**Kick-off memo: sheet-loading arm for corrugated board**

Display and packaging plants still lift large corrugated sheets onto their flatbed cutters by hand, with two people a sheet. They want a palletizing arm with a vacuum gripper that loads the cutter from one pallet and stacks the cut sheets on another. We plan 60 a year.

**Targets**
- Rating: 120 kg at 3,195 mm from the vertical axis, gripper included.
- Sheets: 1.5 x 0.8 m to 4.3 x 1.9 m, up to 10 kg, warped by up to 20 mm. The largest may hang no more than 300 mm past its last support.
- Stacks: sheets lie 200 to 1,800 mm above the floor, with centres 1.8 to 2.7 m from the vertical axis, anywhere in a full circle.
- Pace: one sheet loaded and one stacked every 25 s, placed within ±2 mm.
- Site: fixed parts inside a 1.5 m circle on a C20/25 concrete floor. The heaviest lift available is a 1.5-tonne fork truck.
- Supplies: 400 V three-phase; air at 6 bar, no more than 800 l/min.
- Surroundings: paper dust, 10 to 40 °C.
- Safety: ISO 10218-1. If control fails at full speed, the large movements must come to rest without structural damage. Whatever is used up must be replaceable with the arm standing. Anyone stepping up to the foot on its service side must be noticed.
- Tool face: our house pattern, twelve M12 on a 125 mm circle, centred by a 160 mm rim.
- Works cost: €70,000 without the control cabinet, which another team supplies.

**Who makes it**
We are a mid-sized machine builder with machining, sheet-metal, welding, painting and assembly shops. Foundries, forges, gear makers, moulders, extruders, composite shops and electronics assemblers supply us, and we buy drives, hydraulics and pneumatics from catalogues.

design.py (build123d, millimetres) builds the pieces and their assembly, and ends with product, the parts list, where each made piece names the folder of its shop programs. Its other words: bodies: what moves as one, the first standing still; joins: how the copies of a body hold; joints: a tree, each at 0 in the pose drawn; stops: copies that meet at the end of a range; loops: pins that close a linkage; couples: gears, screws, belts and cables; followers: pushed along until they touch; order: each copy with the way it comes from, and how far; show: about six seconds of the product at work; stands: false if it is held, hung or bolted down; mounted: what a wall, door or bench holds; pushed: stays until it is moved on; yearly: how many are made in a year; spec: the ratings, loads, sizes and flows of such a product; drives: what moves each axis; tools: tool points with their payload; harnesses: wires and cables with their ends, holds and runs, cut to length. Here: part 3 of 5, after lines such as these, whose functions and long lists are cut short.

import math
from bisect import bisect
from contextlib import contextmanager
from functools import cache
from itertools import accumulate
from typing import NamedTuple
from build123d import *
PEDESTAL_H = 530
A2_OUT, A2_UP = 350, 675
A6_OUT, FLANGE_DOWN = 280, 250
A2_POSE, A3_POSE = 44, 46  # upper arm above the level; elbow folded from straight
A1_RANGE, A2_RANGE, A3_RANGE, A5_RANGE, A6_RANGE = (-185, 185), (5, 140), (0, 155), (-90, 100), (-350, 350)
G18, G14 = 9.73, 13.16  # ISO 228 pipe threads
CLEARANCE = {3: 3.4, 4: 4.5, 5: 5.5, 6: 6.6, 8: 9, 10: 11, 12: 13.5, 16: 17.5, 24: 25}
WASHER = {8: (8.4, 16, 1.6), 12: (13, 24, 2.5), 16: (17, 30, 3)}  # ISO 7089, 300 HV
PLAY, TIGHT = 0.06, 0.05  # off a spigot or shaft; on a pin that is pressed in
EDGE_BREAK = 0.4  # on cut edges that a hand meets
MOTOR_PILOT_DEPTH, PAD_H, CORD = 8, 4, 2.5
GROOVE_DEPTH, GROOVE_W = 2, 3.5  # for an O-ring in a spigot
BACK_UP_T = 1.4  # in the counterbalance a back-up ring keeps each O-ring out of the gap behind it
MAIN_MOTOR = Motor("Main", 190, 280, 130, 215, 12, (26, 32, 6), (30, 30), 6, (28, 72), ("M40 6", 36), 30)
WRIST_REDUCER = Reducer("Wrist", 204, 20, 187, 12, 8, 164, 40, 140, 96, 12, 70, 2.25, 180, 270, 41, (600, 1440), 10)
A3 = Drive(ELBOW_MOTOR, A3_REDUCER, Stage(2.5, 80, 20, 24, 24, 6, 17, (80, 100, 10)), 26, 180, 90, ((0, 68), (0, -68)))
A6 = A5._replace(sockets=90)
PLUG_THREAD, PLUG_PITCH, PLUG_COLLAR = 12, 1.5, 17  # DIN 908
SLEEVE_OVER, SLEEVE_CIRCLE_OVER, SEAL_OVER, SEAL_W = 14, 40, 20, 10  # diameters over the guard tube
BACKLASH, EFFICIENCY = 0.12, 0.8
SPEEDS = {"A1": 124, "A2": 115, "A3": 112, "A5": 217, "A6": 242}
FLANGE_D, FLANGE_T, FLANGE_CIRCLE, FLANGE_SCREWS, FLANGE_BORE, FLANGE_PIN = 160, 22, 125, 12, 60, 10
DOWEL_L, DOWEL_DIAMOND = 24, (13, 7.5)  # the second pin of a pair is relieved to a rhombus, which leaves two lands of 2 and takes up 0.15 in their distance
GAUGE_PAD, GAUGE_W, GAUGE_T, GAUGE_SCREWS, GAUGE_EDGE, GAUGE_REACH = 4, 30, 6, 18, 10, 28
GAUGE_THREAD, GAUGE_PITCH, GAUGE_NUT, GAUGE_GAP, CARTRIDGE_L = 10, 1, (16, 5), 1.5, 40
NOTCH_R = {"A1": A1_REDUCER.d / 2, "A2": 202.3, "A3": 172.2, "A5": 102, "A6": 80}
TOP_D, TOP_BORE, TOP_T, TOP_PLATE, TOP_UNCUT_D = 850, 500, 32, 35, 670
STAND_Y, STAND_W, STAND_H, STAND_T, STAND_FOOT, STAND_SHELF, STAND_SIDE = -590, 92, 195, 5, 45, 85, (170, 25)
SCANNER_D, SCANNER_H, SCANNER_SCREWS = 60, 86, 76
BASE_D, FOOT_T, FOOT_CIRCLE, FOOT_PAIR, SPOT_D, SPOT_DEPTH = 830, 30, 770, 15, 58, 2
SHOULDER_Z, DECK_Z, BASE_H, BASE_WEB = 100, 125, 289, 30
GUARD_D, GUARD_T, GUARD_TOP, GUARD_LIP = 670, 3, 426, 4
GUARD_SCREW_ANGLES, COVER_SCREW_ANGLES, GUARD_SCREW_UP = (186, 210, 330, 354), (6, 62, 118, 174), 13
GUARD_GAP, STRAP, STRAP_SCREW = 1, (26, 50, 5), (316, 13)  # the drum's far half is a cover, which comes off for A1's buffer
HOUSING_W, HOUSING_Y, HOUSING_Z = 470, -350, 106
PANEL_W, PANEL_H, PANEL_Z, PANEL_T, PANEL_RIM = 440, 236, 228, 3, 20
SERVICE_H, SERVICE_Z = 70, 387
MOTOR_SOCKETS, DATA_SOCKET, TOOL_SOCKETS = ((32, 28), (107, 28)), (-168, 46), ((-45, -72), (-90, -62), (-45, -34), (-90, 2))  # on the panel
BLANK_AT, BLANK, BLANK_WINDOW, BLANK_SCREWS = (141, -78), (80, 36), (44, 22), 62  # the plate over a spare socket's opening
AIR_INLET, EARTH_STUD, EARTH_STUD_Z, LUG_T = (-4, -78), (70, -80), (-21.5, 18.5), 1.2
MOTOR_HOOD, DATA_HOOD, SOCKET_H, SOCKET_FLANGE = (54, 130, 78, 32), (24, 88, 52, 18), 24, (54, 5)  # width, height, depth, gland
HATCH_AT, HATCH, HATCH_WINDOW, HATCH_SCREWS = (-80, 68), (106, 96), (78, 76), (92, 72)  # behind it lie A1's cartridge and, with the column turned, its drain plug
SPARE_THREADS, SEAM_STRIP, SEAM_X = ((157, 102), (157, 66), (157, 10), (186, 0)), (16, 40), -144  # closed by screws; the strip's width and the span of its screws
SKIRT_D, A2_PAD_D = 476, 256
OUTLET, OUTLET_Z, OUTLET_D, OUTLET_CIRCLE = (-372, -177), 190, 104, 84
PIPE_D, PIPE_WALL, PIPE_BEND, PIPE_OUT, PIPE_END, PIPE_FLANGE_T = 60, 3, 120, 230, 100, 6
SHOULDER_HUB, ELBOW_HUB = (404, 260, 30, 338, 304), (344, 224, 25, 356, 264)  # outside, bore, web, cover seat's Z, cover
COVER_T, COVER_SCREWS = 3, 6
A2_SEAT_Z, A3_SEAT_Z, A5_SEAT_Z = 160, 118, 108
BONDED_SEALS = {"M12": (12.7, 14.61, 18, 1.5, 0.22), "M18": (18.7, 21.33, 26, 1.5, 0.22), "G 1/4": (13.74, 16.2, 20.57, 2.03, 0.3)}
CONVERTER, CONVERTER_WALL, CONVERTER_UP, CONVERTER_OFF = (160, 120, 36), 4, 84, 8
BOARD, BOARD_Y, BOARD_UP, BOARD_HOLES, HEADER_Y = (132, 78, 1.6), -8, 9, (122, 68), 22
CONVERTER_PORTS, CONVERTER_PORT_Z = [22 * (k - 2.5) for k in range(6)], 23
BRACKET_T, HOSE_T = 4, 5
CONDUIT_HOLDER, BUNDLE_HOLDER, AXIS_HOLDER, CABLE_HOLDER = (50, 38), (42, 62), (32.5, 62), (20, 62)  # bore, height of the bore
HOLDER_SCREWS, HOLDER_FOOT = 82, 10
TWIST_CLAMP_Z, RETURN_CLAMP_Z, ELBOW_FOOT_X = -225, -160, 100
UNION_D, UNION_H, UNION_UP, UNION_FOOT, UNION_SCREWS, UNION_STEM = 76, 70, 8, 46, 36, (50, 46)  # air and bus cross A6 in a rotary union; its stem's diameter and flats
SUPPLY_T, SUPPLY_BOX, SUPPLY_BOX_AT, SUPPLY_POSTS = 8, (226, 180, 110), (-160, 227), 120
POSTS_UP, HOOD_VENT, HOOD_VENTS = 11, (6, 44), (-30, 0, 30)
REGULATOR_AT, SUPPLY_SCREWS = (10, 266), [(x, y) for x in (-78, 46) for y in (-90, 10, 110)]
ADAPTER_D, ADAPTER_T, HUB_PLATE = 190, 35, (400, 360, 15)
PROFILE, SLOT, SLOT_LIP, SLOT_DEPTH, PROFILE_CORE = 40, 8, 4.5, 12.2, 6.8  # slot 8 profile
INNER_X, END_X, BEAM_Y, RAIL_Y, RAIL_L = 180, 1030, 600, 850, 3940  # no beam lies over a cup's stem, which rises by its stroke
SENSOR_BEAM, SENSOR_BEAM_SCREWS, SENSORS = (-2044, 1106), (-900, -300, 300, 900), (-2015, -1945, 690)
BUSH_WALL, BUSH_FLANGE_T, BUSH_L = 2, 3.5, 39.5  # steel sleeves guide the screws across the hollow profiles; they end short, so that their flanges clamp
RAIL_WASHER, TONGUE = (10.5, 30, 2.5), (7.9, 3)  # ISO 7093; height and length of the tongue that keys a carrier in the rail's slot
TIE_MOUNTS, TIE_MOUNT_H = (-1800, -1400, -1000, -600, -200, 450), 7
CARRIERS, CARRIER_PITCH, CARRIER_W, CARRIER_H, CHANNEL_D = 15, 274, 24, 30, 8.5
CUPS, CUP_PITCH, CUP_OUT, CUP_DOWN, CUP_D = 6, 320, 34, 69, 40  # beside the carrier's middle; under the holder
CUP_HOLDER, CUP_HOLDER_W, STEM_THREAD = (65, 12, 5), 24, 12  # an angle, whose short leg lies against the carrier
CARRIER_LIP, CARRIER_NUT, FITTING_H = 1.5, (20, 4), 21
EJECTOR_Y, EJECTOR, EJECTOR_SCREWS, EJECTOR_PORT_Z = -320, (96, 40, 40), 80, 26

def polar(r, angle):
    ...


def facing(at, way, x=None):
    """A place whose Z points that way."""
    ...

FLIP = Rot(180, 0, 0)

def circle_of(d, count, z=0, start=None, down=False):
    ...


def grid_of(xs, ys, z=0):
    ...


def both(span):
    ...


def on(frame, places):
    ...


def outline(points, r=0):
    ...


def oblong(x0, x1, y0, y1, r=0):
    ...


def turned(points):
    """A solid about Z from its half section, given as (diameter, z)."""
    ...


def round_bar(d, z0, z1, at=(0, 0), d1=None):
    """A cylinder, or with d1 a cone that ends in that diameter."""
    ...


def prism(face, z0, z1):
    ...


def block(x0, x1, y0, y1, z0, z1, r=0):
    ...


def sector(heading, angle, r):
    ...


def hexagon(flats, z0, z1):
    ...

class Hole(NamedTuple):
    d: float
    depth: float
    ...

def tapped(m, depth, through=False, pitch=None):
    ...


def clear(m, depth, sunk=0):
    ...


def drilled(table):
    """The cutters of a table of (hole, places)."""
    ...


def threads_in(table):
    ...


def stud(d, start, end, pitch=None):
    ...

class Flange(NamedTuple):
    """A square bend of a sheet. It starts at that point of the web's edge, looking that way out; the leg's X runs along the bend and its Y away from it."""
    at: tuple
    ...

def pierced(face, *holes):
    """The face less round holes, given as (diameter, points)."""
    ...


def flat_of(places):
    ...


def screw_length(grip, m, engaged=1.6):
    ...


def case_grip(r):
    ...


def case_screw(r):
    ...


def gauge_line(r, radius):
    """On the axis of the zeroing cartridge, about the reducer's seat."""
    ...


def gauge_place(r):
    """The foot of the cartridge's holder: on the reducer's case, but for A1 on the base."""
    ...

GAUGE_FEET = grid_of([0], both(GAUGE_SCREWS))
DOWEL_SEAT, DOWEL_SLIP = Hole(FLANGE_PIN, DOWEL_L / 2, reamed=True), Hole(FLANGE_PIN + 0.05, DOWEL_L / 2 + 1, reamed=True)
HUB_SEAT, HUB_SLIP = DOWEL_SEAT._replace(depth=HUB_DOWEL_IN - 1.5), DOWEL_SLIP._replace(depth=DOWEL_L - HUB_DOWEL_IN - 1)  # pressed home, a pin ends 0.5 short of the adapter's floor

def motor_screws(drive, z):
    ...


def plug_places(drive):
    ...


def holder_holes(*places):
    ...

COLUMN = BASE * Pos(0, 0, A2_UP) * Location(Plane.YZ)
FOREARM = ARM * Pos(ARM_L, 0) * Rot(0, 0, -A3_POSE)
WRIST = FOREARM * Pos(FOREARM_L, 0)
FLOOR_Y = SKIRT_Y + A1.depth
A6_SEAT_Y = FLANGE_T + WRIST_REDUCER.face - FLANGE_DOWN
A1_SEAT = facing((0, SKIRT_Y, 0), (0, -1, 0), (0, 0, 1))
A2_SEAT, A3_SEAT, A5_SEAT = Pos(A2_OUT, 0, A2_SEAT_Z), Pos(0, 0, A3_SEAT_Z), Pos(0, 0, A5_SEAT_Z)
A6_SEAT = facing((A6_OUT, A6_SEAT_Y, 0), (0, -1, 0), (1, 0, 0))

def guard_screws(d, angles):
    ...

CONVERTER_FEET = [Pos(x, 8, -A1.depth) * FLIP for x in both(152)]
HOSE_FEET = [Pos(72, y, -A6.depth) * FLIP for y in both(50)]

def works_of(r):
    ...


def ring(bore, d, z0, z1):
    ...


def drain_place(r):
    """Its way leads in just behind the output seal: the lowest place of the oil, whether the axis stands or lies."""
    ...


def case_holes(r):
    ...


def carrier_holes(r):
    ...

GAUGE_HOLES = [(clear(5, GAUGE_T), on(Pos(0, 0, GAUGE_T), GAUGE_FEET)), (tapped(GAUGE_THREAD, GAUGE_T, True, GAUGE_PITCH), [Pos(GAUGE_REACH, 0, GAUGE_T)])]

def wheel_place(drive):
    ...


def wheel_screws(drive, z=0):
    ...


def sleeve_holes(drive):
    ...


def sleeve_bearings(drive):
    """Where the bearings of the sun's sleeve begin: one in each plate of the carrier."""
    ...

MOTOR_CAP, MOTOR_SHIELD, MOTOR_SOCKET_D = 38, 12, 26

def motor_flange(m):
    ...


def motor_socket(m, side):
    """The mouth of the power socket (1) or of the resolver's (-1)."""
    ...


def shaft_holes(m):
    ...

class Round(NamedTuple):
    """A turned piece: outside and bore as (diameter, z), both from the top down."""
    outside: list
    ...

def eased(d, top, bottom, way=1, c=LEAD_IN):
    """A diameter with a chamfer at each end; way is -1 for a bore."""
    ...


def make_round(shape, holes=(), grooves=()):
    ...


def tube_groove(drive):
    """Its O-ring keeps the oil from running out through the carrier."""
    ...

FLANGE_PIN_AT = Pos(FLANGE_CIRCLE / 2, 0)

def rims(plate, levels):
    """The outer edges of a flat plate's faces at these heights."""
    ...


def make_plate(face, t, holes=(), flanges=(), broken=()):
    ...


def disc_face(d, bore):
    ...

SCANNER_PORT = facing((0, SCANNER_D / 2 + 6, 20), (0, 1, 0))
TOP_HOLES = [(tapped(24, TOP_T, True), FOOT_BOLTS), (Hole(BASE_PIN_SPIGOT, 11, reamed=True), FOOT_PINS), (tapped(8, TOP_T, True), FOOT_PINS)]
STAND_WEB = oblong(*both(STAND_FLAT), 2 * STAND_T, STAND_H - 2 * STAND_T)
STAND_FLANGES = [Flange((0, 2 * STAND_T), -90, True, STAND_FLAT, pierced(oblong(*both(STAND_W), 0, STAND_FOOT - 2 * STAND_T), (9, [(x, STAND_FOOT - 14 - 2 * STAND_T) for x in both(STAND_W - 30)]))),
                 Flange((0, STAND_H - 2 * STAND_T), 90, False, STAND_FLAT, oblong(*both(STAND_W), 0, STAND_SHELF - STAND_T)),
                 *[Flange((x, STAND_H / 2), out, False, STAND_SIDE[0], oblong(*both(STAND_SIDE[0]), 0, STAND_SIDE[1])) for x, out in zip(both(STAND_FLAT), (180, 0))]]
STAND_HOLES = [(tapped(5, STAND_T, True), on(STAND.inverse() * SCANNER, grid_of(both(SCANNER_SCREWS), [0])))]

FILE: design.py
def make_pedestal_top():
    with BuildPart() as top:
        extrude(disc_face(TOP_D, TOP_BORE), TOP_T, dir=(0, 0, -1))
        chamfer(rims(top, (-TOP_T, 0)), EDGE_BREAK)
        add(ring(TOP_BORE, TOP_UNCUT_D, 0, TOP_PLATE - TOP_T))  # only the base's seat is milled, after welding
        add(drilled(TOP_HOLES), mode=Mode.SUBTRACT)
    return top.part


def make_scanner_stand():
    return make_plate(STAND_WEB, STAND_T, STAND_HOLES, STAND_FLANGES)


def make_laser_scanner():
    with BuildPart() as scanner:
        add([block(*both(SCANNER_SCREWS + 14), -10, 10, 0, 4, 4), block(*both(SCANNER_D), *both(SCANNER_D), 0, 42, 10), SCANNER_PORT * round_bar(12, 0, -7)])
        add(turned([(0, 42), (SCANNER_D - 14, 42), (SCANNER_D - 2, SCANNER_H - 10), (SCANNER_D, SCANNER_H - 10), (SCANNER_D - 2, SCANNER_H), (0, SCANNER_H)]))
        add(drilled([(clear(5, 4), grid_of(both(SCANNER_SCREWS), [0], 4))]), mode=Mode.SUBTRACT)
    return scanner.part


# ---------------------------------------------------------------- The drum round A1, and the connector housing
HOUSING = facing((0, HOUSING_Y + GUARD_T, 0), (0, -1, 0), (1, 0, 0))
HOUSING_ROOT = -math.ceil(10 * math.sqrt((GUARD_D / 2) ** 2 - (HOUSING_W / 2 - GUARD_T) ** 2)) / 10  # where its sides meet the drum
GUARD_WINDOW = (76, DECK_Z + 8, 400)  # degrees, lower and upper edge
PANEL_SCREWS, SERVICE_SCREWS = grid_of(both(PANEL_W - PANEL_RIM), (-95, 0, 95)), grid_of(both(PANEL_W - PANEL_RIM), [0])
PANEL_AT, SERVICE_AT = Pos(0, PANEL_Z, GUARD_T), Pos(0, SERVICE_Z, GUARD_T)
HOUSING_WEB = oblong(*both(HOUSING_W - 4 * GUARD_T), HOUSING_Z, GUARD_TOP).cut(
    *[oblong(*both(PANEL_W - 2 * PANEL_RIM), z - h / 2 + 9, z + h / 2 - 9, 10) for z, h in ((PANEL_Z, PANEL_H), (SERVICE_Z, SERVICE_H))]).faces()[0]
HOUSING_FLANGES = [Flange((x, (HOUSING_Z + GUARD_TOP) / 2), out, False, GUARD_TOP - HOUSING_Z, oblong(*both(GUARD_TOP - HOUSING_Z), 0, HOUSING_ROOT - HOUSING_Y - 2 * GUARD_T))
                   for x, out in zip(both(HOUSING_W - 4 * GUARD_T), (180, 0))]
HOUSING_HOLES = [(clear(5, GUARD_T), on(PANEL_AT, PANEL_SCREWS) + on(SERVICE_AT, SERVICE_SCREWS))]
HOUSING_FLOOR = pierced(oblong(*both(HOUSING_W), HOUSING_Y, HOUSING_ROOT - 4, 3), (GUARD_D + 0.2, [(0, 0)]))
NEAR_HALF, FAR_HALF = (oblong(*both(BASE_D), way * GUARD_GAP / 2, way * BASE_D) for way in (-1, 1))
STRAP_SCREWS = grid_of(both(2 * STRAP_SCREW[0]), STRAP_SCREW[1:], GUARD_TOP)
WHOLE_LID = pierced((Face(Wire.make_circle(GUARD_D / 2 + GUARD_LIP)) + oblong(*both(HOUSING_W + 2 * GUARD_LIP), HOUSING_Y - GUARD_LIP, 0, 8)).faces()[0], (SKIRT_D + 20, [(0, 0)]))
GUARD_LID, COVER_LID = (WHOLE_LID & NEAR_HALF).faces()[0], pierced((WHOLE_LID & FAR_HALF).faces()[0], (CLEARANCE[5], flat_of(STRAP_SCREWS)))
LID_STRAP, STRAP_HOLES = oblong(*both(STRAP[0]), -STRAP[1] / 2 - STRAP_SCREW[1], STRAP[1] / 2 - STRAP_SCREW[1], 4), [(tapped(5, STRAP[2], True), [Pos(0, 0, STRAP[2])])]
BULKHEAD = 20  # thread of the round sockets and of the air inlet


def socket_screws(hood, z=0):
    return grid_of(both(SOCKET_FLANGE[0] - 14), both(hood[1] + 18), z)


def hood_screws(hood, z):
    return grid_of([0], both(hood[1] + 18), z)


HOODS = [*[(MOTOR_HOOD, at) for at in MOTOR_SOCKETS], (DATA_HOOD, DATA_SOCKET)]
PANEL_WINDOWS, BLANK_FEET = [*[((hood[0] - 8, hood[1] - 8), at) for hood, at in HOODS], (BLANK_WINDOW, BLANK_AT), (HATCH_WINDOW, HATCH_AT)], grid_of(both(BLANK_SCREWS), [0])

BLANKING_PLATE = pierced(oblong(*both(BLANK[0]), *both(BLANK[1]), 14), (CLEARANCE[5], flat_of(BLANK_FEET)))
PANEL = pierced(oblong(*both(PANEL_W), *both(PANEL_H), 6).cut(*[Pos(*at) * oblong(*both(w), *both(h), 2) for (w, h), at in PANEL_WINDOWS]).faces()[0],
                (CLEARANCE[5], flat_of(PANEL_SCREWS + on(Pos(*BLANK_AT), BLANK_FEET))), (BULKHEAD + 0.5, [*TOOL_SOCKETS, AIR_INLET]), (CLEARANCE[8], [EARTH_STUD]))
HATCH_FEET, SPARE_FEET, SEAM_FEET = grid_of(*map(both, HATCH_SCREWS), PANEL_T), [Pos(*at, PANEL_T) for at in SPARE_THREADS], grid_of([0], both(SEAM_STRIP[1]), PANEL_T)
PANEL_HOLES = [(clear(5, PANEL_T), [p for hood, at in HOODS for p in on(Pos(*at), socket_screws(hood, PANEL_T))]), (tapped(5, PANEL_T, True), on(Pos(*HATCH_AT), HATCH_FEET) + SPARE_FEET)]
HATCH_COVER = pierced(oblong(*both(HATCH[0]), *both(HATCH[1]), 4), (CLEARANCE[5], flat_of(HATCH_FEET)))
SEAM_FACE, SERVICE_HOLES = pierced(oblong(*both(SEAM_STRIP[0]), *both(SERVICE_H), 3), (CLEARANCE[5], flat_of(SEAM_FEET))), [(tapped(5, PANEL_T, True), on(Pos(SEAM_X, 0), SEAM_FEET))]
SERVICE_PLATE = pierced(oblong(*both(PANEL_W), *both(SERVICE_H), 6), (CLEARANCE[5], flat_of(SERVICE_SCREWS)))


def half_drum(half, screw_angles):
    with BuildPart() as drum:
        add(ring(GUARD_D - 2 * GUARD_T, GUARD_D, SHOULDER_Z, GUARD_TOP))
        add(prism(half, 0, GUARD_TOP), mode=Mode.INTERSECT)
        add(drilled([(clear(6, GUARD_T), guard_screws(GUARD_D, screw_angles))]), mode=Mode.SUBTRACT)
    return drum.part


def make_base_drum():
    angle, low, high = GUARD_WINDOW
    with BuildPart() as drum:
        add(half_drum(NEAR_HALF, GUARD_SCREW_ANGLES))
        add(prism(sector(-90, angle, GUARD_D), low, high), mode=Mode.SUBTRACT)
    return drum.part


def make_stop_cover():
    return half_drum(FAR_HALF, COVER_SCREW_ANGLES)


def make_cover_lid():
    return make_plate(COVER_LID, GUARD_T, broken=(0, GUARD_T))


def make_lid_strap():
    return make_plate(LID_STRAP, STRAP[2], STRAP_HOLES)


def make_drum_lid():
    return make_plate(GUARD_LID, GUARD_T, broken=(0, GUARD_T))


def make_connector_housing():
    return make_plate(HOUSING_WEB, GUARD_T, HOUSING_HOLES, HOUSING_FLANGES)


def make_housing_floor():
    return make_plate(HOUSING_FLOOR, GUARD_T)


def make_connector_panel():
    return make_plate(PANEL, PANEL_T, PANEL_HOLES, broken=[PANEL_T])


def make_blanking_plate():
    return make_plate(BLANKING_PLATE, PANEL_T)


def make_service_plate():
    return make_plate(SERVICE_PLATE, PANEL_T, SERVICE_HOLES)


def make_seam_strip():
    return make_plate(SEAM_FACE, PANEL_T)


def make_hatch_cover():
    return make_plate(HATCH_COVER, PANEL_T)


def socket_holes(hood):
    return [(clear(5, SOCKET_FLANGE[1]), socket_screws(hood, SOCKET_FLANGE[1])), (tapped(6, 13), hood_screws(hood, SOCKET_H))]


def make_socket(hood):
    w, h = hood[:2]
    with BuildPart() as socket:
        add([block(*both(SOCKET_FLANGE[0]), *both(h + 34), 0, SOCKET_FLANGE[1], 4), block(*both(w - 2), *both(h), 0, SOCKET_H, 4), block(-8, 8, *both(h + 32), 0, SOCKET_H, 4)])
        add(block(*both(w - 10), *both(h - 10), -12, 0, 2))  # the insert
        add(drilled(socket_holes(hood)), mode=Mode.SUBTRACT)
    return socket.part


def hood_gland(hood):
    return facing((0, -hood[1] / 2, hood[2] - hood[3] / 2 - 8), (0, -1, 0))


def make_plug(hood):
    w, h, depth, gland = hood
    with BuildPart() as plug:
        add(block(*both(w), *both(h), 0, depth, 6))
        fillet(plug.edges().group_by(Axis.Z)[-1], 5)
        add([block(-8, 8, *both(h + 32), 0, 6, 4), hood_gland(hood) * hexagon(gland, -4, 3)])
        add(drilled([(clear(6, 6), hood_screws(hood, 6))]), mode=Mode.SUBTRACT)
    return plug.part


# ---------------------------------------------------------------- Covers, cable pipe and brackets
def cover_face(cover, bore=0):
    return pierced(disc_face(cover, bore) if bore else Face(Wire.make_circle(cover / 2)), (CLEARANCE[6], flat_of(circle_of(cover - 20, COVER_SCREWS, start=0))))


INLET_D, INLET_H, INLET_BEND = 70, 70, 62  # the conduit's way into the elbow
EAR_W = 14
EAR_SCREW = facing((PIPE_D / 2 + 13, EAR_W / 2, -12), (0, 1, 0))  # draws the slit gland shut on the pipe
SHOULDER_COVER, ELBOW_COVER = cover_face(SHOULDER_HUB[-1]), cover_face(ELBOW_HUB[-1], INLET_D)
PIPE_FLANGE = pierced(disc_face(OUTLET_D, PIPE_D + 0.3), (CLEARANCE[6], flat_of(circle_of(OUTLET_CIRCLE, 3))))


def make_shoulder_cover():
    return make_plate(SHOULDER_COVER, COVER_T, broken=[COVER_T])


def make_elbow_cover():
    return make_plate(ELBOW_COVER, COVER_T)


def make_conduit_elbow():
    bore = CONDUIT_HOLDER[0]
    with BuildPart() as elbow:
        with BuildLine(Plane.XZ):
            FilletPolyline((0, 0), (0, INLET_H), (-INLET_BEND - 24, INLET_H), radius=INLET_BEND)
        with BuildSketch():
            Circle(bore / 2 + 4)
            Circle(bore / 2, mode=Mode.SUBTRACT)
        sweep()
        add(turned([(bore + 2, COVER_T + 4), (INLET_D + 8, COVER_T + 4), (INLET_D + 12, COVER_T), (INLET_D, COVER_T), (INLET_D, 0), (INLET_D + 1.4, 0), (INLET_D - 1, -4), (bore + 2, -4)]))
        add(ring(INLET_D - 12, INLET_D - 4, -4, COVER_T + 1), mode=Mode.SUBTRACT)
    return elbow.part


def make_conduit_gland():
    with BuildPart() as gland:
        add(Round(eased(PIPE_D + 12, 26, -24, c=3), [(CONDUIT_HOLDER[0], 26), (CONDUIT_HOLDER[0], 0), (PIPE_D, 0), (PIPE_D, -24)]).solid())
        add(block(PIPE_D / 2 + 2, PIPE_D / 2 + 20, *both(EAR_W), -20, -4))
        add([block(0, PIPE_D, -1, 1, -24, 26), *drilled([(clear(5, EAR_W), [EAR_SCREW])])], mode=Mode.SUBTRACT)
    return gland.part


def make_pipe_flange():
    return make_plate(PIPE_FLANGE, PIPE_FLANGE_T)


def make_cable_pipe():
    with BuildPart() as pipe:
        with BuildLine(Plane.XZ):
            FilletPolyline((0, 0), (0, PIPE_OUT), (PIPE_BEND + PIPE_END, PIPE_OUT), radius=PIPE_BEND)
        with BuildSketch():
            Circle(PIPE_D / 2)
            Circle(PIPE_D / 2 - PIPE_WALL, mode=Mode.SUBTRACT)
        sweep()
    return pipe.part


# The brackets stand on y = 0 with their holder on the +Z face
CONVERTER_BRACKET_AT = facing((0, BUNDLE_HOLDER[1] + BRACKET_T, PEDESTAL_H + A2_UP + FLOOR_Y), (0, -1, 0), (1, 0, 0))
COLUMN_HOLDER_AT = Pos(0, 56, BRACKET_T) * Rot(0, 0, 90)
CONVERTER_AT = Pos(0, CONVERTER_UP, -CONVERTER_OFF) * Rot(0, 180, 0)
CONVERTER_SCREWS = grid_of(both(CONVERTER[0] - 12), both(CONVERTER[1] - 12))
CONVERTER_WEB = pierced(oblong(-88, 88, 2 * BRACKET_T, CONVERTER_UP + 64), (CLEARANCE[4], flat_of(on(CONVERTER_AT, CONVERTER_SCREWS))))
CONVERTER_FLANGES = [Flange((0, 2 * BRACKET_T), -90, True, 176, pierced(oblong(-88, 88, 0, 78), (108, [(0, BUNDLE_HOLDER[1] + 2)]), (CLEARANCE[6], [(p.position.X, BUNDLE_HOLDER[1] - BRACKET_T + p.position.Y) for p in CONVERTER_FEET])))]
CONVERTER_BRACKET_HOLES = [(clear(6, BRACKET_T), holder_holes(COLUMN_HOLDER_AT)[1])]
HOSE_BRACKET_AT = facing((A6_OUT + UNION_FOOT + HOSE_T, A6_SEAT_Y + A6.depth, 0), (-1, 0, 0), (0, 0, 1))
SWING_HOLDER_AT = Pos(-100, 190, HOSE_T)
HOSE_WEB = outline([(-36, 2 * HOSE_T), (36, 2 * HOSE_T), (36, 60), (-76, 244), (-118, 244), (-118, 136), (-36, 30)])
HOSE_FLANGES = [Flange((0, 2 * HOSE_T), -90, False, 72, pierced(oblong(-36, 36, 0, 30), (CLEARANCE[6], [(p.position.Y, p.position.X - UNION_FOOT - 2 * HOSE_T) for p in HOSE_FEET])))]
UNION_AT = A6_SEAT * Pos(0, 0, -A6.depth - UNION_UP) * FLIP
UNION_FEET, UNION_HEADS = ([facing((x, y, UNION_H / 2), (1, 0, 0)) for y in both(UNION_SCREWS)] for x in (UNION_FOOT, UNION_FOOT + HOSE_T))
HOSE_BRACKET_HOLES = [(clear(6, HOSE_T), holder_holes(SWING_HOLDER_AT)[1] + on(HOSE_BRACKET_AT.inverse() * UNION_AT, UNION_HEADS))]
ELBOW_BRACKET_W, ELBOW_WEB_X = HOLDER_SCREWS + 22, AXIS_HOLDER[1] + HOSE_T
ELBOW_BRACKET_AT = facing((ELBOW_WEB_X, 0, A3_SEAT_Z - A3.depth), (-1, 0, 0), (0, 1, 0))
TWIST_CLAMP_AT, RETURN_CLAMP_AT = (Pos(0, A3_SEAT_Z - A3.depth - z) * side * Rot(0, 0, 90) for z, side in ((TWIST_CLAMP_Z, Pos(0, 0, HOSE_T)), (RETURN_CLAMP_Z, FLIP)))
ELBOW_WEB, ELBOW_LEG = oblong(*both(ELBOW_BRACKET_W), 2 * HOSE_T, TWIST_CLAMP_AT.position.Y + 14), ELBOW_FOOT_X - ELBOW_WEB_X - HOSE_T
ELBOW_FLANGES = [Flange((0, 2 * HOSE_T), -90, False, ELBOW_BRACKET_W, pierced(oblong(*both(ELBOW_BRACKET_W), 0, ELBOW_LEG + 14), (CLEARANCE[6], [(x, ELBOW_LEG) for x in both(HOLDER_SCREWS)])))]
ELBOW_BRACKET_HOLES = [(clear(6, HOSE_T), holder_holes(TWIST_CLAMP_AT, RETURN_CLAMP_AT)[1])]


def make_converter_bracket():
    return make_plate(CONVERTER_WEB, BRACKET_T, CONVERTER_BRACKET_HOLES, CONVERTER_FLANGES)


def make_hose_bracket():
    return make_plate(HOSE_WEB, HOSE_T, HOSE_BRACKET_HOLES, HOSE_FLANGES)


def make_elbow_bracket():
    return make_plate(ELBOW_WEB, HOSE_T, ELBOW_BRACKET_HOLES, ELBOW_FLANGES)


# ---------------------------------------------------------------- A6's rotary union. Its stem hangs through the hollow axis, and the hub plate turns it by two flats, with play
UNION_STEM_L = UNION_AT.position.Y + FLANGE_DOWN + ADAPTER_T + HUB_PLATE[2] + 4
UNION_HOLES = [(tapped(6, 12), UNION_FEET)]
UNION_IN, UNION_OUT = grid_of([0], both(32), UNION_H + 8), [p * FLIP for p in grid_of([0], both(24), -UNION_STEM_L - 8)]  # bus, air


def make_union_housing():
    with BuildPart() as housing:
        add([round_bar(UNION_D, 0, UNION_H), block(0, UNION_FOOT, *both(UNION_SCREWS + 16), 10, UNION_H - 10, 3)])
        add([p * round_bar(d, -8, 0) for p, d in zip(UNION_IN, (12, 20))])
        add([round_bar(UNION_STEM[0] + PLAY, 0, 10), round_bar(UNION_D - 16 + PLAY, 10, UNION_H - 10), *drilled(UNION_HOLES)], mode=Mode.SUBTRACT)
    return housing.part


def make_union_rotor():
    d, flats = UNION_STEM
    with BuildPart() as rotor:
        add([Round(eased(d, UNION_H / 2, -UNION_STEM_L, c=3)).solid(), round_bar(UNION_D - 16, 10 + PLAY, UNION_H - 10 - PLAY)])
        add([block(x, 2 * x, *both(d), -UNION_STEM_L, 25 - UNION_STEM_L) for x in both(flats)], mode=Mode.SUBTRACT)
        add([p * round_bar(size, -8, 0) for p, size in zip(UNION_OUT, (12, 19))])
    return rotor.part


# ---------------------------------------------------------------- Resolver converter, inside the column
LID_T, SPACER_H = 2, BOARD_UP - CONVERTER_WALL
BOARD_SCREWS = on(Pos(0, BOARD_Y), grid_of(both(BOARD_HOLES[0]), both(BOARD_HOLES[1])))
CONVERTER_SOCKETS = [facing((x, CONVERTER[1] / 2, CONVERTER_PORT_Z), (0, 1, 0), (0, 0, 1)) for x in CONVERTER_PORTS]
CONVERTER_HOLES = [(tapped(4, 11), on(Pos(0, 0, CONVERTER[2]), CONVERTER_SCREWS) + [p * FLIP for p in CONVERTER_SCREWS]),
                   (tapped(3, CONVERTER_WALL, True), on(Pos(0, 0, CONVERTER_WALL), BOARD_SCREWS)), (tapped(12, CONVERTER_WALL, True, 1), CONVERTER_SOCKETS)]


def converter_pocket():
    x, y, post = CONVERTER[0] / 2 - CONVERTER_WALL, CONVERTER[1] / 2 - CONVERTER_WALL, 11
    return outline([(x, post - y), (x, y - post), (x - post, y), (post - x, y), (-x, y - post), (-x, post - y), (post - x, -y), (x - post, -y)], 7)


def make_converter_box():
    with BuildPart() as box:
        with BuildSketch():
            RectangleRounded(*CONVERTER[:2], 6)
        extrude(amount=CONVERTER[2])
        add(prism(converter_pocket(), CONVERTER_WALL, CONVERTER[2]), mode=Mode.SUBTRACT)
        add(drilled(CONVERTER_HOLES), mode=Mode.SUBTRACT)
    return box.part


CONVERTER_LID = pierced(oblong(*both(CONVERTER[0]), *both(CONVERTER[1]), 6), (CLEARANCE[4], flat_of(CONVERTER_SCREWS)))


def make_converter_lid():
    return make_plate(CONVERTER_LID, LID_T)


def make_converter_board():
    with BuildPart() as board:
        with BuildSketch():
            Rectangle(*BOARD[:2])
            with GridLocations(*BOARD_HOLES, 2, 2):
                Circle(1.6, mode=Mode.SUBTRACT)
        extrude(amount=BOARD[2])
    return board.part


def make_spacer(m, flats, height, length):
    with BuildPart() as spacer:
        add([hexagon(flats, 0, height), round_bar(m, -length, 0)])
        add(round_bar(m, max(height - 3 * m, 1), height), mode=Mode.SUBTRACT)
    return spacer.part


# ---------------------------------------------------------------- Tool supply on the forearm's back
JUNCTION_AT = (SUPPLY_BOX_AT[0], SUPPLY_BOX_AT[1] - 40)
SUPPLY_PORTS, UNIT_SCREWS = [Pos(x, 0, -SUPPLY_T - 6) * FLIP for x in both(44)], [Pos(x, y) * FLIP for x, y in ((-38, 26), (38, 26))]
UNIT_HOLES = [(tapped(6, 12), UNIT_SCREWS)]
POSTS = on(Pos(*SUPPLY_BOX_AT), grid_of(both(SUPPLY_POSTS), [POSTS_UP], SUPPLY_T))
SUPPLY_PLATE = pierced(outline([(-100, -125), (68, -125), (68, 322), (-278, 322), (-278, 132), (-100, 132)], 10), (CLEARANCE[10], SUPPLY_SCREWS),
                       *[(d, flat_of(on(Pos(*at), places))) for at in (JUNCTION_AT, REGULATOR_AT) for d, places in ((22, SUPPLY_PORTS), (8, UNIT_SCREWS))])
SUPPLY_HOLES = [(tapped(6, SUPPLY_T, True), POSTS)]
HOOD_T = 2
VENTS = [Pos(x, POSTS_UP) * oblong(*both(HOOD_VENT[0]), *both(HOOD_VENT[1]), 2.5) for x in HOOD_VENTS]
HOOD_WEB = pierced(oblong(*both(SUPPLY_BOX[0] - 4 * HOOD_T), *both(SUPPLY_BOX[1] - 4 * HOOD_T)).cut(*VENTS).faces()[0], (CLEARANCE[6], flat_of(on(Pos(*SUPPLY_BOX_AT).inverse(), POSTS))))
HOOD_FLANGES = [Flange(polar(span / 2 - 2 * HOOD_T, out), out, False, width - 5 * HOOD_T, oblong(*both(width - 5 * HOOD_T), 0, SUPPLY_BOX[2] - 2 * HOOD_T))
                for (span, width), ways in ((SUPPLY_BOX[:2], (0, 180)), (SUPPLY_BOX[1::-1], (90, 270))) for out in ways]


def make_supply_plate():
    return make_plate(SUPPLY_PLATE, SUPPLY_T, SUPPLY_HOLES, broken=(0, SUPPLY_T))


def make_supply_hood():
    return make_plate(HOOD_WEB, HOOD_T, flanges=HOOD_FLANGES)


def make_supply_unit(width, height, depth, slope):
    with BuildPart() as unit:
        add(Location(Plane.YZ) * prism(outline([(-height / 2, 0), (height / 2, 0), (height / 2, depth - slope), (-height / 2, depth)], 3), *both(width)))
        add([p * round_bar(20, 0, -SUPPLY_T - 6) for p in SUPPLY_PORTS])
        add(drilled(UNIT_HOLES), mode=Mode.SUBTRACT)
    return unit.part


# ---------------------------------------------------------------- Gripper. Profiles lie along X about their middle
FRAME_TOP = -ADAPTER_T - HUB_PLATE[2]
FRAME_Z, RAIL_Z = FRAME_TOP - PROFILE, FRAME_TOP - 2.5 * PROFILE
LONG_BEAM_L, END_BEAM_L, INNER_BEAM_L, CARRIER_L = 2 * END_X - PROFILE, 2 * RAIL_Y + PROFILE, 2 * BEAM_Y - PROFILE, 2 * RAIL_Y - PROFILE
SENSOR_BEAM_L, SENSOR_BEAM_X = SENSOR_BEAM[1] - SENSOR_BEAM[0], sum(SENSOR_BEAM) / 2
CARRIER_XS = [CARRIER_PITCH * (k - (CARRIERS - 1) / 2) for k in range(CARRIERS)]
HUB_SCREWS = grid_of(both(2 * INNER_X), (-150, -50, 50, 150))
HUB_DOWELS = circle_of(ADAPTER_D - 26, 2)
ADAPTER = Round(eased(ADAPTER_D, 5, -ADAPTER_T, c=1), [*eased(FLANGE_D, 5, 0, -1)[:2], (FLANGE_D, 0), *eased(FLANGE_BORE, 0, -ADAPTER_T, -1)])
ADAPTER_HOLES = [(clear(12, ADAPTER_T), circle_of(FLANGE_CIRCLE, FLANGE_SCREWS)), (DOWEL_SLIP, [FLANGE_PIN_AT]), (HUB_SLIP, [Pos(0, 0, -ADAPTER_T) * p * FLIP for p in HUB_DOWELS])]
HUB_FACE = oblong(*both(HUB_PLATE[0]), *both(HUB_PLATE[1]), 12).cut(oblong(*both(FLANGE_BORE), *both(UNION_STEM[1] + 1.5), 8)).faces()[0]
HUB_HOLES = [(clear(12, HUB_PLATE[2]), circle_of(FLANGE_CIRCLE, FLANGE_SCREWS, HUB_PLATE[2])), (clear(8, HUB_PLATE[2]), on(Pos(0, 0, HUB_PLATE[2]), HUB_SCREWS)),
             (HUB_SEAT, on(Pos(0, 0, HUB_PLATE[2]), HUB_DOWELS))]


def across(xs, zs=(0,), y=PROFILE / 2):
    return [facing((x, y, z), (0, y, 0), (0, 0, 1)) for x in xs for z in zs]


def sleeved(m):
    return Hole(m + 2 * BUSH_WALL + 0.5, PROFILE, through=True)


def ends(length, zs=(0,)):
    return [facing((x, 0, z), (x, 0, 0), (0, 0, 1)) for x in both(length) for z in zs]


CUP_YS = [CUP_PITCH * (k - (CUPS - 1) / 2) for k in range(CUPS)]
VACUUM_PORTS = across([*[y + math.copysign(CUP_HOLDER_W, -y) for y in CUP_YS], EJECTOR_Y + 90], y=CARRIER_W / 2)
LONG_BEAM_HOLES = [(sleeved(8), across(both(2 * INNER_X), both(PROFILE))), (tapped(8, 24), ends(LONG_BEAM_L, both(PROFILE)))]
END_BEAM_HOLES = [(sleeved(8), across(both(2 * BEAM_Y), both(PROFILE)))]
INNER_BEAM_HOLES = [(tapped(8, 24), ends(INNER_BEAM_L, both(PROFILE)))]
RAIL_HOLES = [(clear(10, PROFILE), across(CARRIER_XS)), (sleeved(8), [Pos(x, 0, -PROFILE / 2) * FLIP for x in both(2 * END_X)])]
SENSOR_BEAM_HOLES = [(sleeved(8), [Pos(x - SENSOR_BEAM_X, 0, PROFILE / 2) for x in SENSOR_BEAM_SCREWS])]
CARRIER_HOLES = [(tapped(G18, 9), VACUUM_PORTS), (tapped(10, 29), ends(CARRIER_L + 2 * TONGUE[1]))]  # the end screws, set in sealant, also close the vacuum channel


def profile_section(cells):
    """Outline, hollows and core centres of a slotted profile, one or two cells high."""
    half, rib = PROFILE / 2, 1.1
    floor, lip = half - SLOT_DEPTH, half - SLOT_LIP
    flank = [(half - 2, half), (half, half - 2), (half, SLOT / 2), (lip, SLOT / 2), (lip, 6.8), (half - 2, 6.8), (half - 2, 10.5), (10.5 + 2 * rib, 10.5), (floor, floor - 2 * rib)]
    side = [(x, -y) for x, y in flank[1:]] + flank[:0:-1]
    corner = [(12, 12), (18.4, 12), (18.4, 17.2), (17.2, 18.4), (12, 18.4)]
    put = lambda points, quarter, z: [((p := complex(x, y) * 1j ** quarter).real, p.imag + z) for x, y in points]
    z = half * (cells - 1)
    sides = [(0, z), (1, z), (2, z), (2, -z), (3, -z), (0, -z)] if z else [(q, 0) for q in range(4)]
    waist = [(6.8, -12.7), (11.5, -8), (18.2, -8), (18.2, 8), (11.5, 8), (6.8, 12.7)]
    hollows = [put(corner, q, z if q < 2 else -z) for q in range(4)] + ([waist + put(waist, 2, 0)] if z else [])
    return [p for q, at in sides for p in put(side, q, at)], hollows, (PROFILE_CORE, sorted({(0, z), (0, -z)}))


def carrier_section():
    """A vacuum channel in a solid web, with a slot above and below."""
    x, z = CARRIER_W / 2, CARRIER_H / 2
    quarter = [(x, z), (3, z), (3, z - CARRIER_LIP), (x - CARRIER_LIP, z - CARRIER_LIP), (x - CARRIER_LIP, 8.5)]
    half = quarter + [(-u, v) for u, v in reversed(quarter)]
    return half + [(-u, -v) for u, v in half], [], (CHANNEL_D, [(0, 0)])


def make_profile(shape, length, holes, *cuts):
    points, hollows, cores = shape
    with BuildPart() as bar:
        with BuildSketch(Plane.YZ):
            add(pierced(outline(points), cores))
            for hollow in hollows:
                add(outline(hollow), mode=Mode.SUBTRACT)
        extrude(amount=length / 2, both=True)
        add([*drilled(holes), *cuts], mode=Mode.SUBTRACT)
    return bar.part


def make_long_beam():
    return make_profile(profile_section(2), LONG_BEAM_L, LONG_BEAM_HOLES)


def make_end_beam():
    return make_profile(profile_section(2), END_BEAM_L, END_BEAM_HOLES)


def make_inner_beam():
    return make_profile(profile_section(2), INNER_BEAM_L, INNER_BEAM_HOLES)


def make_rail():
    return make_profile(profile_section(1), RAIL_L, RAIL_HOLES)


def make_sensor_beam():
    return make_profile(profile_section(1), SENSOR_BEAM_L, SENSOR_BEAM_HOLES)


def make_cup_carrier():
    shoulders = [end * Rot(0, 0, a) * block(TONGUE[0] / 2, CARRIER_H, *both(PROFILE), 0, TONGUE[1]) for end in ends(CARRIER_L) for a in (0, 180)]
    return make_profile(carrier_section(), CARRIER_L + 2 * TONGUE[1], CARRIER_HOLES, *shoulders)


def under_carrier(y):
    """On a carrier's underside: Z down, Y to the cups' side."""
    return Pos(y, 0, -CARRIER_H / 2) * FLIP


HOLDER_CORNER = Pos(0, -CARRIER_W / 2 - CUP_HOLDER[2], CUP_HOLDER[2]) * Rot(0, 180, 0)  # from its screw
STEM_AT = Pos(0, CUP_OUT, CUP_HOLDER[2])
CUP_HOLDER_HOLES = [(hole, [HOLDER_CORNER.inverse() * at]) for hole, at in ((clear(5, CUP_HOLDER[2]), Pos(0, 0, CUP_HOLDER[2])), (tapped(STEM_THREAD, CUP_HOLDER[2], True, 1), STEM_AT))]


def make_cup_holder():
    length, height, t = CUP_HOLDER
    with BuildPart() as holder:
        with BuildSketch(Plane.YZ):
            Rectangle(length, t, align=Align.MIN)
            Rectangle(t, height, align=Align.MIN)
        extrude(amount=CUP_HOLDER_W / 2, both=True)
        add(drilled(CUP_HOLDER_HOLES), mode=Mode.SUBTRACT)
    return holder.part


def make_gripper_adapter():
    return make_round(ADAPTER, ADAPTER_HOLES)


def make_hub_plate():
    return make_plate(HUB_FACE, HUB_PLATE[2], HUB_HOLES, broken=(0, HUB_PLATE[2]))


def make_sleeve(m):
    with BuildPart() as sleeve:
        add([ring(m + 0.5, m + 2 * BUSH_WALL, -BUSH_L, 0), ring(m + 0.5, 3 * m, 0, BUSH_FLANGE_T)])
    return sleeve.part


def make_slot_nut():
    half = [(4.35, -6.4), (6.75, -4), (6.75, 0), (3.9, 0), (3.9, 1.2)]
    with BuildPart() as nut:
        extrude(Plane.YZ * outline(half + [(-y, z) for y, z in reversed(half)]), 11, both=True)
        Cylinder(4, 20, mode=Mode.SUBTRACT)
    return nut.part


def make_tie_mount():
    barb = [(SLOT / 2, 0), (SLOT / 2, -SLOT_LIP), (SLOT / 2 + 0.5, -SLOT_LIP), (SLOT / 2 - 0.5, -SLOT_LIP - 2.5)]
    with BuildPart() as mount:
        add([block(-10, 10, -6, 6, 0, TIE_MOUNT_H, 2), Location(Plane.YZ) * prism(outline(barb + [(-y, z) for y, z in reversed(barb)]), -8, 8)])
        add([block(-3, 3, -6, 6, 2, TIE_MOUNT_H - 2), block(-8, 8, -3, 3, -10, 0)], mode=Mode.SUBTRACT)
    return mount.part


def make_carrier_nut():
    side, t = CARRIER_NUT
    return make_plate(pierced(oblong(*both(side), *both(side), 1), (5, [(0, 0)])), t)


STEM_PORT = facing((0, -24, CUP_DOWN - 12), (0, -1, 0))


def make_cup_stem():
    with BuildPart() as stem:
        add([turned([(0, -34), (STEM_THREAD, -34), (STEM_THREAD, 5), (10, 5), (10, CUP_DOWN - 24), (17, CUP_DOWN - 24), (17, CUP_DOWN), (8, CUP_DOWN), (8, CUP_DOWN + 7), (0, CUP_DOWN + 7)]), hexagon(19, 0, 6)])
        add(STEM_PORT * round_bar(13, -22, 0))
        add([STEM_PORT * round_bar(4, -24, 0), round_bar(5, CUP_DOWN - 16, CUP_DOWN + 7)], mode=Mode.SUBTRACT)
    return stem.part


def make_suction_cup():
    outside = [(12.5, 0), (12.5, 7), (CUP_D - 3, 13.5), (CUP_D - 3, 15.5), (22, 22), (CUP_D, 31)]
    with BuildPart() as cup:
        add(turned(outside + [(d - 4.8, z) for d, z in reversed(outside)]))
    return cup.part


BUS_X, AIR_X, VACUUM_X = -24, 0, 24
EXHAUST = facing((EJECTOR[0] / 2 + 40, -9, EJECTOR_PORT_Z), (1, 0, 0))


def ejector_port(x, side):
    """Air and bus pass from ejector to ejector under the carriers; side 1 is the right."""
    return facing((x, side * (EJECTOR[1] / 2 + 6), EJECTOR_PORT_Z), (0, side, 0))


def feed_port(y):
    return facing((-EJECTOR[0] / 2 - 6, y, EJECTOR_PORT_Z), (-1, 0, 0))


def make_ejector(feed=False, closed=0):
    length, width, height = EJECTOR
    with BuildPart() as ejector:
        add([block(*both(length), *both(width), 0, height, 2), EXHAUST * round_bar(17, -42, 0)])
        add([p * round_bar(14, 0, -7) for p in [ejector_port(VACUUM_X, -1)] + [ejector_port(x, side) for x in (BUS_X, AIR_X) for side in (1, -1)]])
        if feed:
            add([feed_port(y) * round_bar(17, 0, -8) for y in both(20)])
        if closed:  # the last of a row: blanking plug and bus terminator
            add([ejector_port(x, closed) * round_bar(11, 0, 14) for x in (BUS_X, AIR_X)])
        add([ejector_port(VACUUM_X, -1) * round_bar(6, -17, 0), EXHAUST * round_bar(7, -70, 0)], mode=Mode.SUBTRACT)
        add(drilled([(clear(5, height), grid_of(both(EJECTOR_SCREWS), [0], height))]), mode=Mode.SUBTRACT)
    return ejector.part


NODE_PORTS = [Pos(x, 0, 36) for x in both(50)]
NODE_INPUTS = [facing((x, 24, 18), (0, 1, 0)) for x in (30, 0, -30)]
SENSOR_PORT = facing((28, 8, 17), (1, 0, 0))


def make_bus_node():
    with BuildPart() as node:
        add([block(-75, 75, -14, 14, 0, 6, 4), block(-52, 52, -18, 18, 0, 30, 4), *[p * round_bar(12, 0, -7) for p in NODE_PORTS + NODE_INPUTS]])
        add(drilled([(clear(8, 6), grid_of(both(128), [0], 6))]), mode=Mode.SUBTRACT)
    return node.part


def make_sheet_sensor():
    with BuildPart() as sensor:
        add([block(-22, 22, -36, 18, 0, 30, 4), facing((0, -36, 16), (0, -1, 0)) * round_bar(26, 0, 14), SENSOR_PORT * round_bar(12, 0, -7)])
        add(drilled([(clear(8, 30), [Pos(0, 0, 30)])]), mode=Mode.SUBTRACT)
    return sensor.part


# ---------------------------------------------------------------- Parts list
BLACK, MATT, GREY, ANODISED = "#25282a paint", "#161718 paint", "#3a3a3a paint", "anodised aluminium"
IRON, CAST_ALLOY, S235, S355, GEAR_STEEL = "ductile iron", "aluminium A356", "mild steel S235", "structural steel S355", "case-hardening steel 16MnCr5"
SHEET_ALLOY, PLATE_ALLOY, PROFILE_ALLOY = "aluminium 5052-H32", "aluminium 6061-T6", "aluminium 6063-T6"
PIECES = {}


def made(name, material, finish, holes=(), threads=()):
    threads = [*threads_in(holes), *threads]
    PIECES[name] = {"folder": name.lower().replace(" ", "_"), "material": material, "finish": finish, **({"threads": threads} if threads else {})}
    return name


def bought(name, sold_as, finish="zinc steel", material="steel", **more):
    PIECES[name] = {"bought": sold_as, "finish": finish, "material": material, **{key: value for key, value in more.items() if value}}
    return name


def o_ring(bore):
    return bought(f"O-ring {bore}", f"ORING {bore}x{CORD}", "black rubber", "rubber NBR")


def lock_nut():
    return bought("Lock nut", "panel nut M20x1.5", "nickel", "brass", grams=8, threads=threads_in([(tapped(BULKHEAD, 5, pitch=1.5), [Pos(0, 0, 5)])]))


def oil_plug():
    return bought("Oil plug", "magnetic screw plug M12x1.5 with captive seal", grams=14, threads=stud(PLUG_THREAD, (0, 0, 0), (0, 0, -10), PLUG_PITCH))


# ---------------------------------------------------------------- Assembly: each copy's place, body and step
PLACES, BODIES, JOINS, JOINTS, COUPLES, DRIVES, HOLDS, MOTORS = {}, {"pedestal": []}, [], [], [], [], {}, {}
ORDER = []
BENCHES = [ORDER]
UP, DOWN, RIGHT, LEFT, AWAY, NEAR = (0, 0, 1), (0, 0, -1), (1, 0, 0), (-1, 0, 0), (0, 1, 0), (0, -1, 0)


def way_of(place, direction=UP):
    return (place * Pos(direction)).position - place.position


def place(piece, link, places):
    known = PLACES.setdefault(piece, [])
    names = [f"{piece}-{len(known) + k + 1}" for k in range(len(places))]
    known += places
    BODIES.setdefault(link, []).extend(names)
    return names


def step(names, way=UP, travel=60, path=None, **more):
    moves = {"path": path, **more} if path else {"from": way, "travel": travel, **more}
    BENCHES[-1].append({"put": names, **(moves if any("put" in s for s in BENCHES[-1]) else {})})

def fit(piece, link, places, way=None, travel=60, to=None, by=None):
    """Puts copies on, along their own Z unless a way is given, and joins them to another."""
    places = [places] if isinstance(places, Location) else places
    names, ways = place(piece, link, places), {}
    for name, at in zip(names, places):
        ways.setdefault(tuple(round(v, 6) + 0 for v in (way or way_of(at))), []).append(name)
    for direction, some in ways.items():
        step(some, direction, travel)
    if by:
        JOINS.extend([name, other, by] for name, other in zip(names, [to] * len(names) if isinstance(to, str) else to))
    return names if len(names) > 1 else names[0]


@contextmanager
def bench(name, way=UP, travel=100, path=None, **more):
    """What is fitted inside is built aside first, and then put on as one."""
    BENCHES.append([])
    yield
    ORDER.append({"group": name, "steps": BENCHES.pop()})
    step(["@" + name], way, travel, path, **more)


def screws(m, length, link, places, grip=0):
    """Class 12.9 at reducers and wheels, 8.8 elsewhere. Every thread gets locking compound, and pipe threads get sealant."""
    piece = bought(f"Cap screw M{m}x{length}", f"ISO4762 M{m}x{length}", "blackened steel" if m > 10 else "zinc steel")
    return fit(piece, link, [p * Pos(0, 0, grip) for p in places], travel=length + 2)


def nuts(m, link, places):
    return fit(bought(f"Nut M{m}", f"ISO4032 M{m}"), link, places, travel=25)


def washers(m, link, places):
    """Gives the places on top of them."""
    fit(bought(f"Washer M{m}", f"ISO7089 M{m}"), link, places, travel=15)
    return [p * Pos(0, 0, WASHER[m][2]) for p in places]


def dowels(link, places, seat, depth=DOWEL_SEAT.depth):
    """Of a pair, the second is a diamond pin, whose lands lie across the line between the two."""
    kinds = ("Flange dowel", f"ISO2338 {FLANGE_PIN}x{DOWEL_L}"), ("Diamond dowel", f"diamond locating pin {FLANGE_PIN} x {DOWEL_L}, press-fit shank, hardened")
    for kind, at in zip(kinds, places):
        fit(bought(*kind, "steel"), link, at * Pos(0, 0, -depth), travel=30, to=seat, by="press")


def fit_cord(groove, link, at, way, travel=60):
    bottom, _, z0, z1 = groove
    fit(o_ring(bottom), link, at * Pos(0, 0, (z0 + z1) / 2), way, travel)


def fit_backed_cord(groove, oil, link, at, way, travel=60):
    """oil is 1 if the pressure comes from above the groove, and -1 if from below; the back-up ring lies on the other side."""
    bottom, mouth, z0, z1 = groove
    back_up = bought(f"Back-up ring {bottom}", f"back-up ring for an O-ring seal, {bottom} x {mouth} x {BACK_UP_T}, endless, polyurethane, 400 bar", "blue plastic", "TPU")
    cord_z, back_up_z = (z1 - GROOVE_W / 2, z0) if oil > 0 else (z0 + GROOVE_W / 2, z1 - BACK_UP_T)
    step(place(o_ring(bottom), link, [at * Pos(0, 0, cord_z)]) + place(back_up, link, [at * Pos(0, 0, back_up_z)]), way, travel)


def bonded_seals(thread, places):
    """Gives the places on top of them."""
    bore, _, d, t, _ = BONDED_SEALS[thread]
    name, sold_as = thread.replace(" 1/", "1"), f"bonded seal {thread}, {bore} x {d} x {t}, nitrile, 400 bar"
    for at in places:
        step(place(bought(f"Bonded ring {name}", sold_as), "cylinder", [at]) + place(bought(f"Bonded lip {name}", sold_as, "black rubber", "rubber NBR"), "cylinder", [at]), way_of(at), 10)
    return [p * Pos(0, 0, t) for p in places]


def beyond(places, grip):
    """The far side of what screws at these places pass through."""
    return [p * Pos(0, 0, -grip) * FLIP for p in places]


def hex_bolt(m, length):
    return bought(f"Hex bolt M{m}x{length}", f"ISO4017 M{m}x{length}")


def fit_holder(hold, size, link, at, sheet=0):
    kind = {CONDUIT_HOLDER: "Conduit", BUNDLE_HOLDER: "Bundle", AXIS_HOLDER: "Axis", CABLE_HOLDER: "Cable"}[size]
    name = fit(bought(f"{kind} clamp", f"hinged cable clamp {size[0]} mm with foot", "black plastic", "PA6", grams=70), link, at, travel=15)
    screws(6, 20, link, holder_holes(at)[1], HOLDER_FOOT)
    if sheet:
        nuts(6, link, beyond(holder_holes(at)[1], sheet))
    HOLDS[hold] = {"by": name, "at": (at * Pos(0, 0, size[1])).position, "along": way_of(at, RIGHT)}


def hinge(name, link, moves, at, axis, limits=None, pose=0):
    JOINTS.append({"name": name, "type": "hinge", "on": link, "moves": moves, "at": at.position, "axis": axis, **({"range": [v - pose for v in limits]} if limits else {})})


def reducer_part(r, part, share, finish="steel", **more):
    sold_as = f"cycloidal reducer, {'hollow, ' * bool(r.tube)}{r.d} mm, {r.ratio}:1, {r.torque[0]} N m rated, {r.torque[1]} N m start and stop, with main bearings"
    return bought(f"{r.name} reducer {part}", sold_as, finish, grams=round(1000 * r.kg * share), **more)


def fit_reducer(axis, drive, seat, housing, link, output, turned_by=0):
    """The reducer with its wheel, seals and guard tube. link carries the case, output the carrier."""
    r, w, out = drive.reducer, works_of(drive.reducer), way_of(seat)
    carried = seat * Rot(0, 0, turned_by)
    if r.tube:
        seal = bought(f"Shaft seal {r.tube}", f"rotary shaft seal {r.tube} x {r.tube + SEAL_OVER} x {SEAL_W}, type A, FKM", "black rubber", "rubber FKM", grams=r.tube // 2)
        fit(seal, link, seat * Pos(0, 0, -drive.depth), -out, 20, housing, "press")
    with bench(f"{axis} reducer", out, drive.room + 10):
        unit = place(reducer_part(r, "case", 0.33, BLACK, threads=threads_in(case_holes(r))), link, [seat])
        unit += place(reducer_part(r, "main bearing", 0.03), link, [seat, seat * Pos(0, 0, 3 + PLAY - r.sunk)])
        unit += place(reducer_part(r, "output seal", 0.002, "black rubber", material="rubber FKM"), link, [seat * Pos(0, 0, r.flange) * FLIP])
        unit += place(reducer_part(r, "carrier", 0.35, threads=threads_in(carrier_holes(r))), output, [carried])
        unit += place(reducer_part(r, "cycloid disc", 0.105), output, [carried * Pos(w.throw, 0, -w.disc), carried * Pos(-w.throw, 0, -2 * w.disc)])
        unit += place(reducer_part(r, "crankshaft", 0.005 if r is WRIST_REDUCER else 0.015), output, on(carried, circle_of(w.crank_circle, 3, start=0)))
        driven = unit[-1]
        if drive.stage:
            s, turn, spun = drive.stage, seat * Rot(0, 0, drive.bearing), f"{axis} wheel"
            unit += place(reducer_part(r, "sun bearing", 0.005), output, [seat * Pos(0, 0, z) for z in sleeve_bearings(drive)])
            unit += place(reducer_part(r, "sun gear", 0.014, threads=threads_in(sleeve_holes(drive))), spun, [turn])
            hinge(spun, link, spun, seat, out)
            COUPLES.append({"follows": spun, "drive": axis, "ratio": r.ratio, "between": [unit[-1], driven], "unit": True})
        step(unit)
        if drive.stage:
            driven = fit(made(f"{r.name} wheel", GEAR_STEEL, "steel"), spun, turn * wheel_place(drive))
            screws(s.screw, max(screw_length(s.grip, s.screw, 1.2), 16), spun, on(turn * wheel_place(drive), wheel_screws(drive, s.grip)))
        fit(o_ring(r.spigot + 4), link, seat * Pos(0, 0, 0.4 * CORD), -out, drive.room + 10)
        fit(oil_plug(), link, seat * drain_place(r), travel=20)
    screws(r.screw, case_screw(r), link, on(seat, circle_of(r.circle, r.count, case_grip(r))))
    if r.tube:
        with bench(f"{axis} guard tube", out, drive.depth + r.face + 5):
            fit(made(f"{r.name} guard tube", "steel C45", "steel"), output, seat)
            fit_cord(tube_groove(drive), output, seat, -out, drive.depth + r.face)
    fit(oil_plug(), link, on(seat, plug_places(drive)), travel=20)
    return driven


def fit_gauge(axis, drive, seat, link):
    """The cartridge is set to its gap with a feeler, and locked."""
    r, length = drive.reducer, CARTRIDGE_L
    holder = seat * gauge_place(r)
    fit(made("Gauge holder", S235, "zinc steel", GAUGE_HOLES), link, holder, travel=10)
    screws(5, 14, link, on(holder, GAUGE_FEET), GAUGE_T)
    cartridge = bought("Zeroing cartridge", f"gauge cartridge M10x1 x {length} with sprung pin and cap", grams=length // 2, threads=stud(GAUGE_THREAD, (0, 0, 0), (0, 0, -length), GAUGE_PITCH))
    fit(cartridge, link, seat * gauge_line(r, NOTCH_R[axis] + GAUGE_GAP + length), travel=length)
    fit(bought("Cartridge nut", "ISO4035 M10x1"), link, holder * GAUGE_HOLES[1][1][0], travel=length)


def fit_motor(axis, drive, seat, link, driven):
    """The motor with its pinion, which meshes with what it drives."""
    m, r, s, out, spun = drive.motor, drive.reducer, drive.stage, way_of(seat), f"{axis} rotor"
    at = seat * Pos(*drive.motor_at, -drive.depth)
    case, shaft = at * Rot(0, 0, drive.sockets), at * Rot(0, 0, drive.bearing + 180 / s.pinion if s else 0)
    sold_as = f"AC servo motor 400 V {m.kw} kW, {m.torque[0]} N m and {m.amps:g} A continuous at standstill, {m.torque[1]} N m peak, up to 5500 rpm, with shaft seal, {m.brake}, resolver and thermistor"
    part = lambda name, share, finish="steel", **more: bought(f"{m.name} motor {name}", sold_as, finish, grams=round(1000 * m.kg * share), **more)
    with bench(f"{axis} motor", -out, 380 if m.side == MAIN_MOTOR.side else 160):
        unit = place(part("housing", 0.25, MATT, material="aluminium"), link, [case]) + place(part("rotor", 0.24, threads=threads_in(shaft_holes(m))), spun, [shaft])
        for piece in (part("stator", 0.38, "copper"), part("brake", 0.11), part("resolver", 0.005, "copper")):
            unit += place(piece, link, [case])
        step(unit + place(part("bearing", 0.007), link, [at * Pos(0, 0, z) for z in (-6 - MOTOR_SHIELD, MOTOR_CAP - m.length)]))
        if s:
            pinion = fit(made(f"{r.name} pinion", GEAR_STEEL, "steel"), spun, shaft * Pos(0, 0, m.shaft[0]))
            COUPLES.append({"follows": spun, "drive": f"{axis} wheel", "ratio": -s.wheel / s.pinion, "between": [pinion, driven]})
        else:
            sun = fit(reducer_part(r, "sun gear", 0.004), spun, seat)
            COUPLES.append({"follows": spun, "drive": axis, "ratio": r.ratio, "between": [sun, driven], "unit": True})
        end = shaft * Pos(0, 0, sum(m.shaft))
        fit(bought(f"{m.name} shaft washer", f"shaft end washer {m.spline[1] + 6} x 3", "blackened steel"), spun, end)
        screws(m.screw - 2, 20, spun, [end], 3)
        fit(o_ring(m.pilot + 4), link, at * Pos(0, 0, -0.4 * CORD), travel=90)
    screws(m.screw, screw_length(motor_flange(m), m.screw, 1.25), link, on(seat, motor_screws(drive, -drive.depth)), motor_flange(m))
    hinge(spun, link, spun, at, out)
    gain = r.ratio * (s.wheel / s.pinion if s else 1) * EFFICIENCY
    rated, peak = (min(10 * math.floor(gain * given / 10), borne) for given, borne in zip(m.torque, r.torque))  # the inverter's limit protects the reducer
    DRIVES.append({"joint": axis, "by": unit[:2], "rated": rated, "peak": peak, "speed": SPEEDS[axis], "brake": True})
    MOTORS[axis] = unit[0], case * motor_socket(m, 1), case * motor_socket(m, -1), m


hinge("A1", "pedestal", "column", COLUMN * A1_SEAT, UP, A1_RANGE)
hinge("A2", "column", "upper arm", COLUMN * A2_SEAT, RIGHT, A2_RANGE, A2_POSE)
hinge("A3", "upper arm", "forearm", FOREARM * A3_SEAT, LEFT, A3_RANGE, A3_POSE)
hinge("A5", "forearm", "swing body", WRIST * A5_SEAT, RIGHT, A5_RANGE, A3_POSE - A2_POSE)  # the controller keeps the flange level
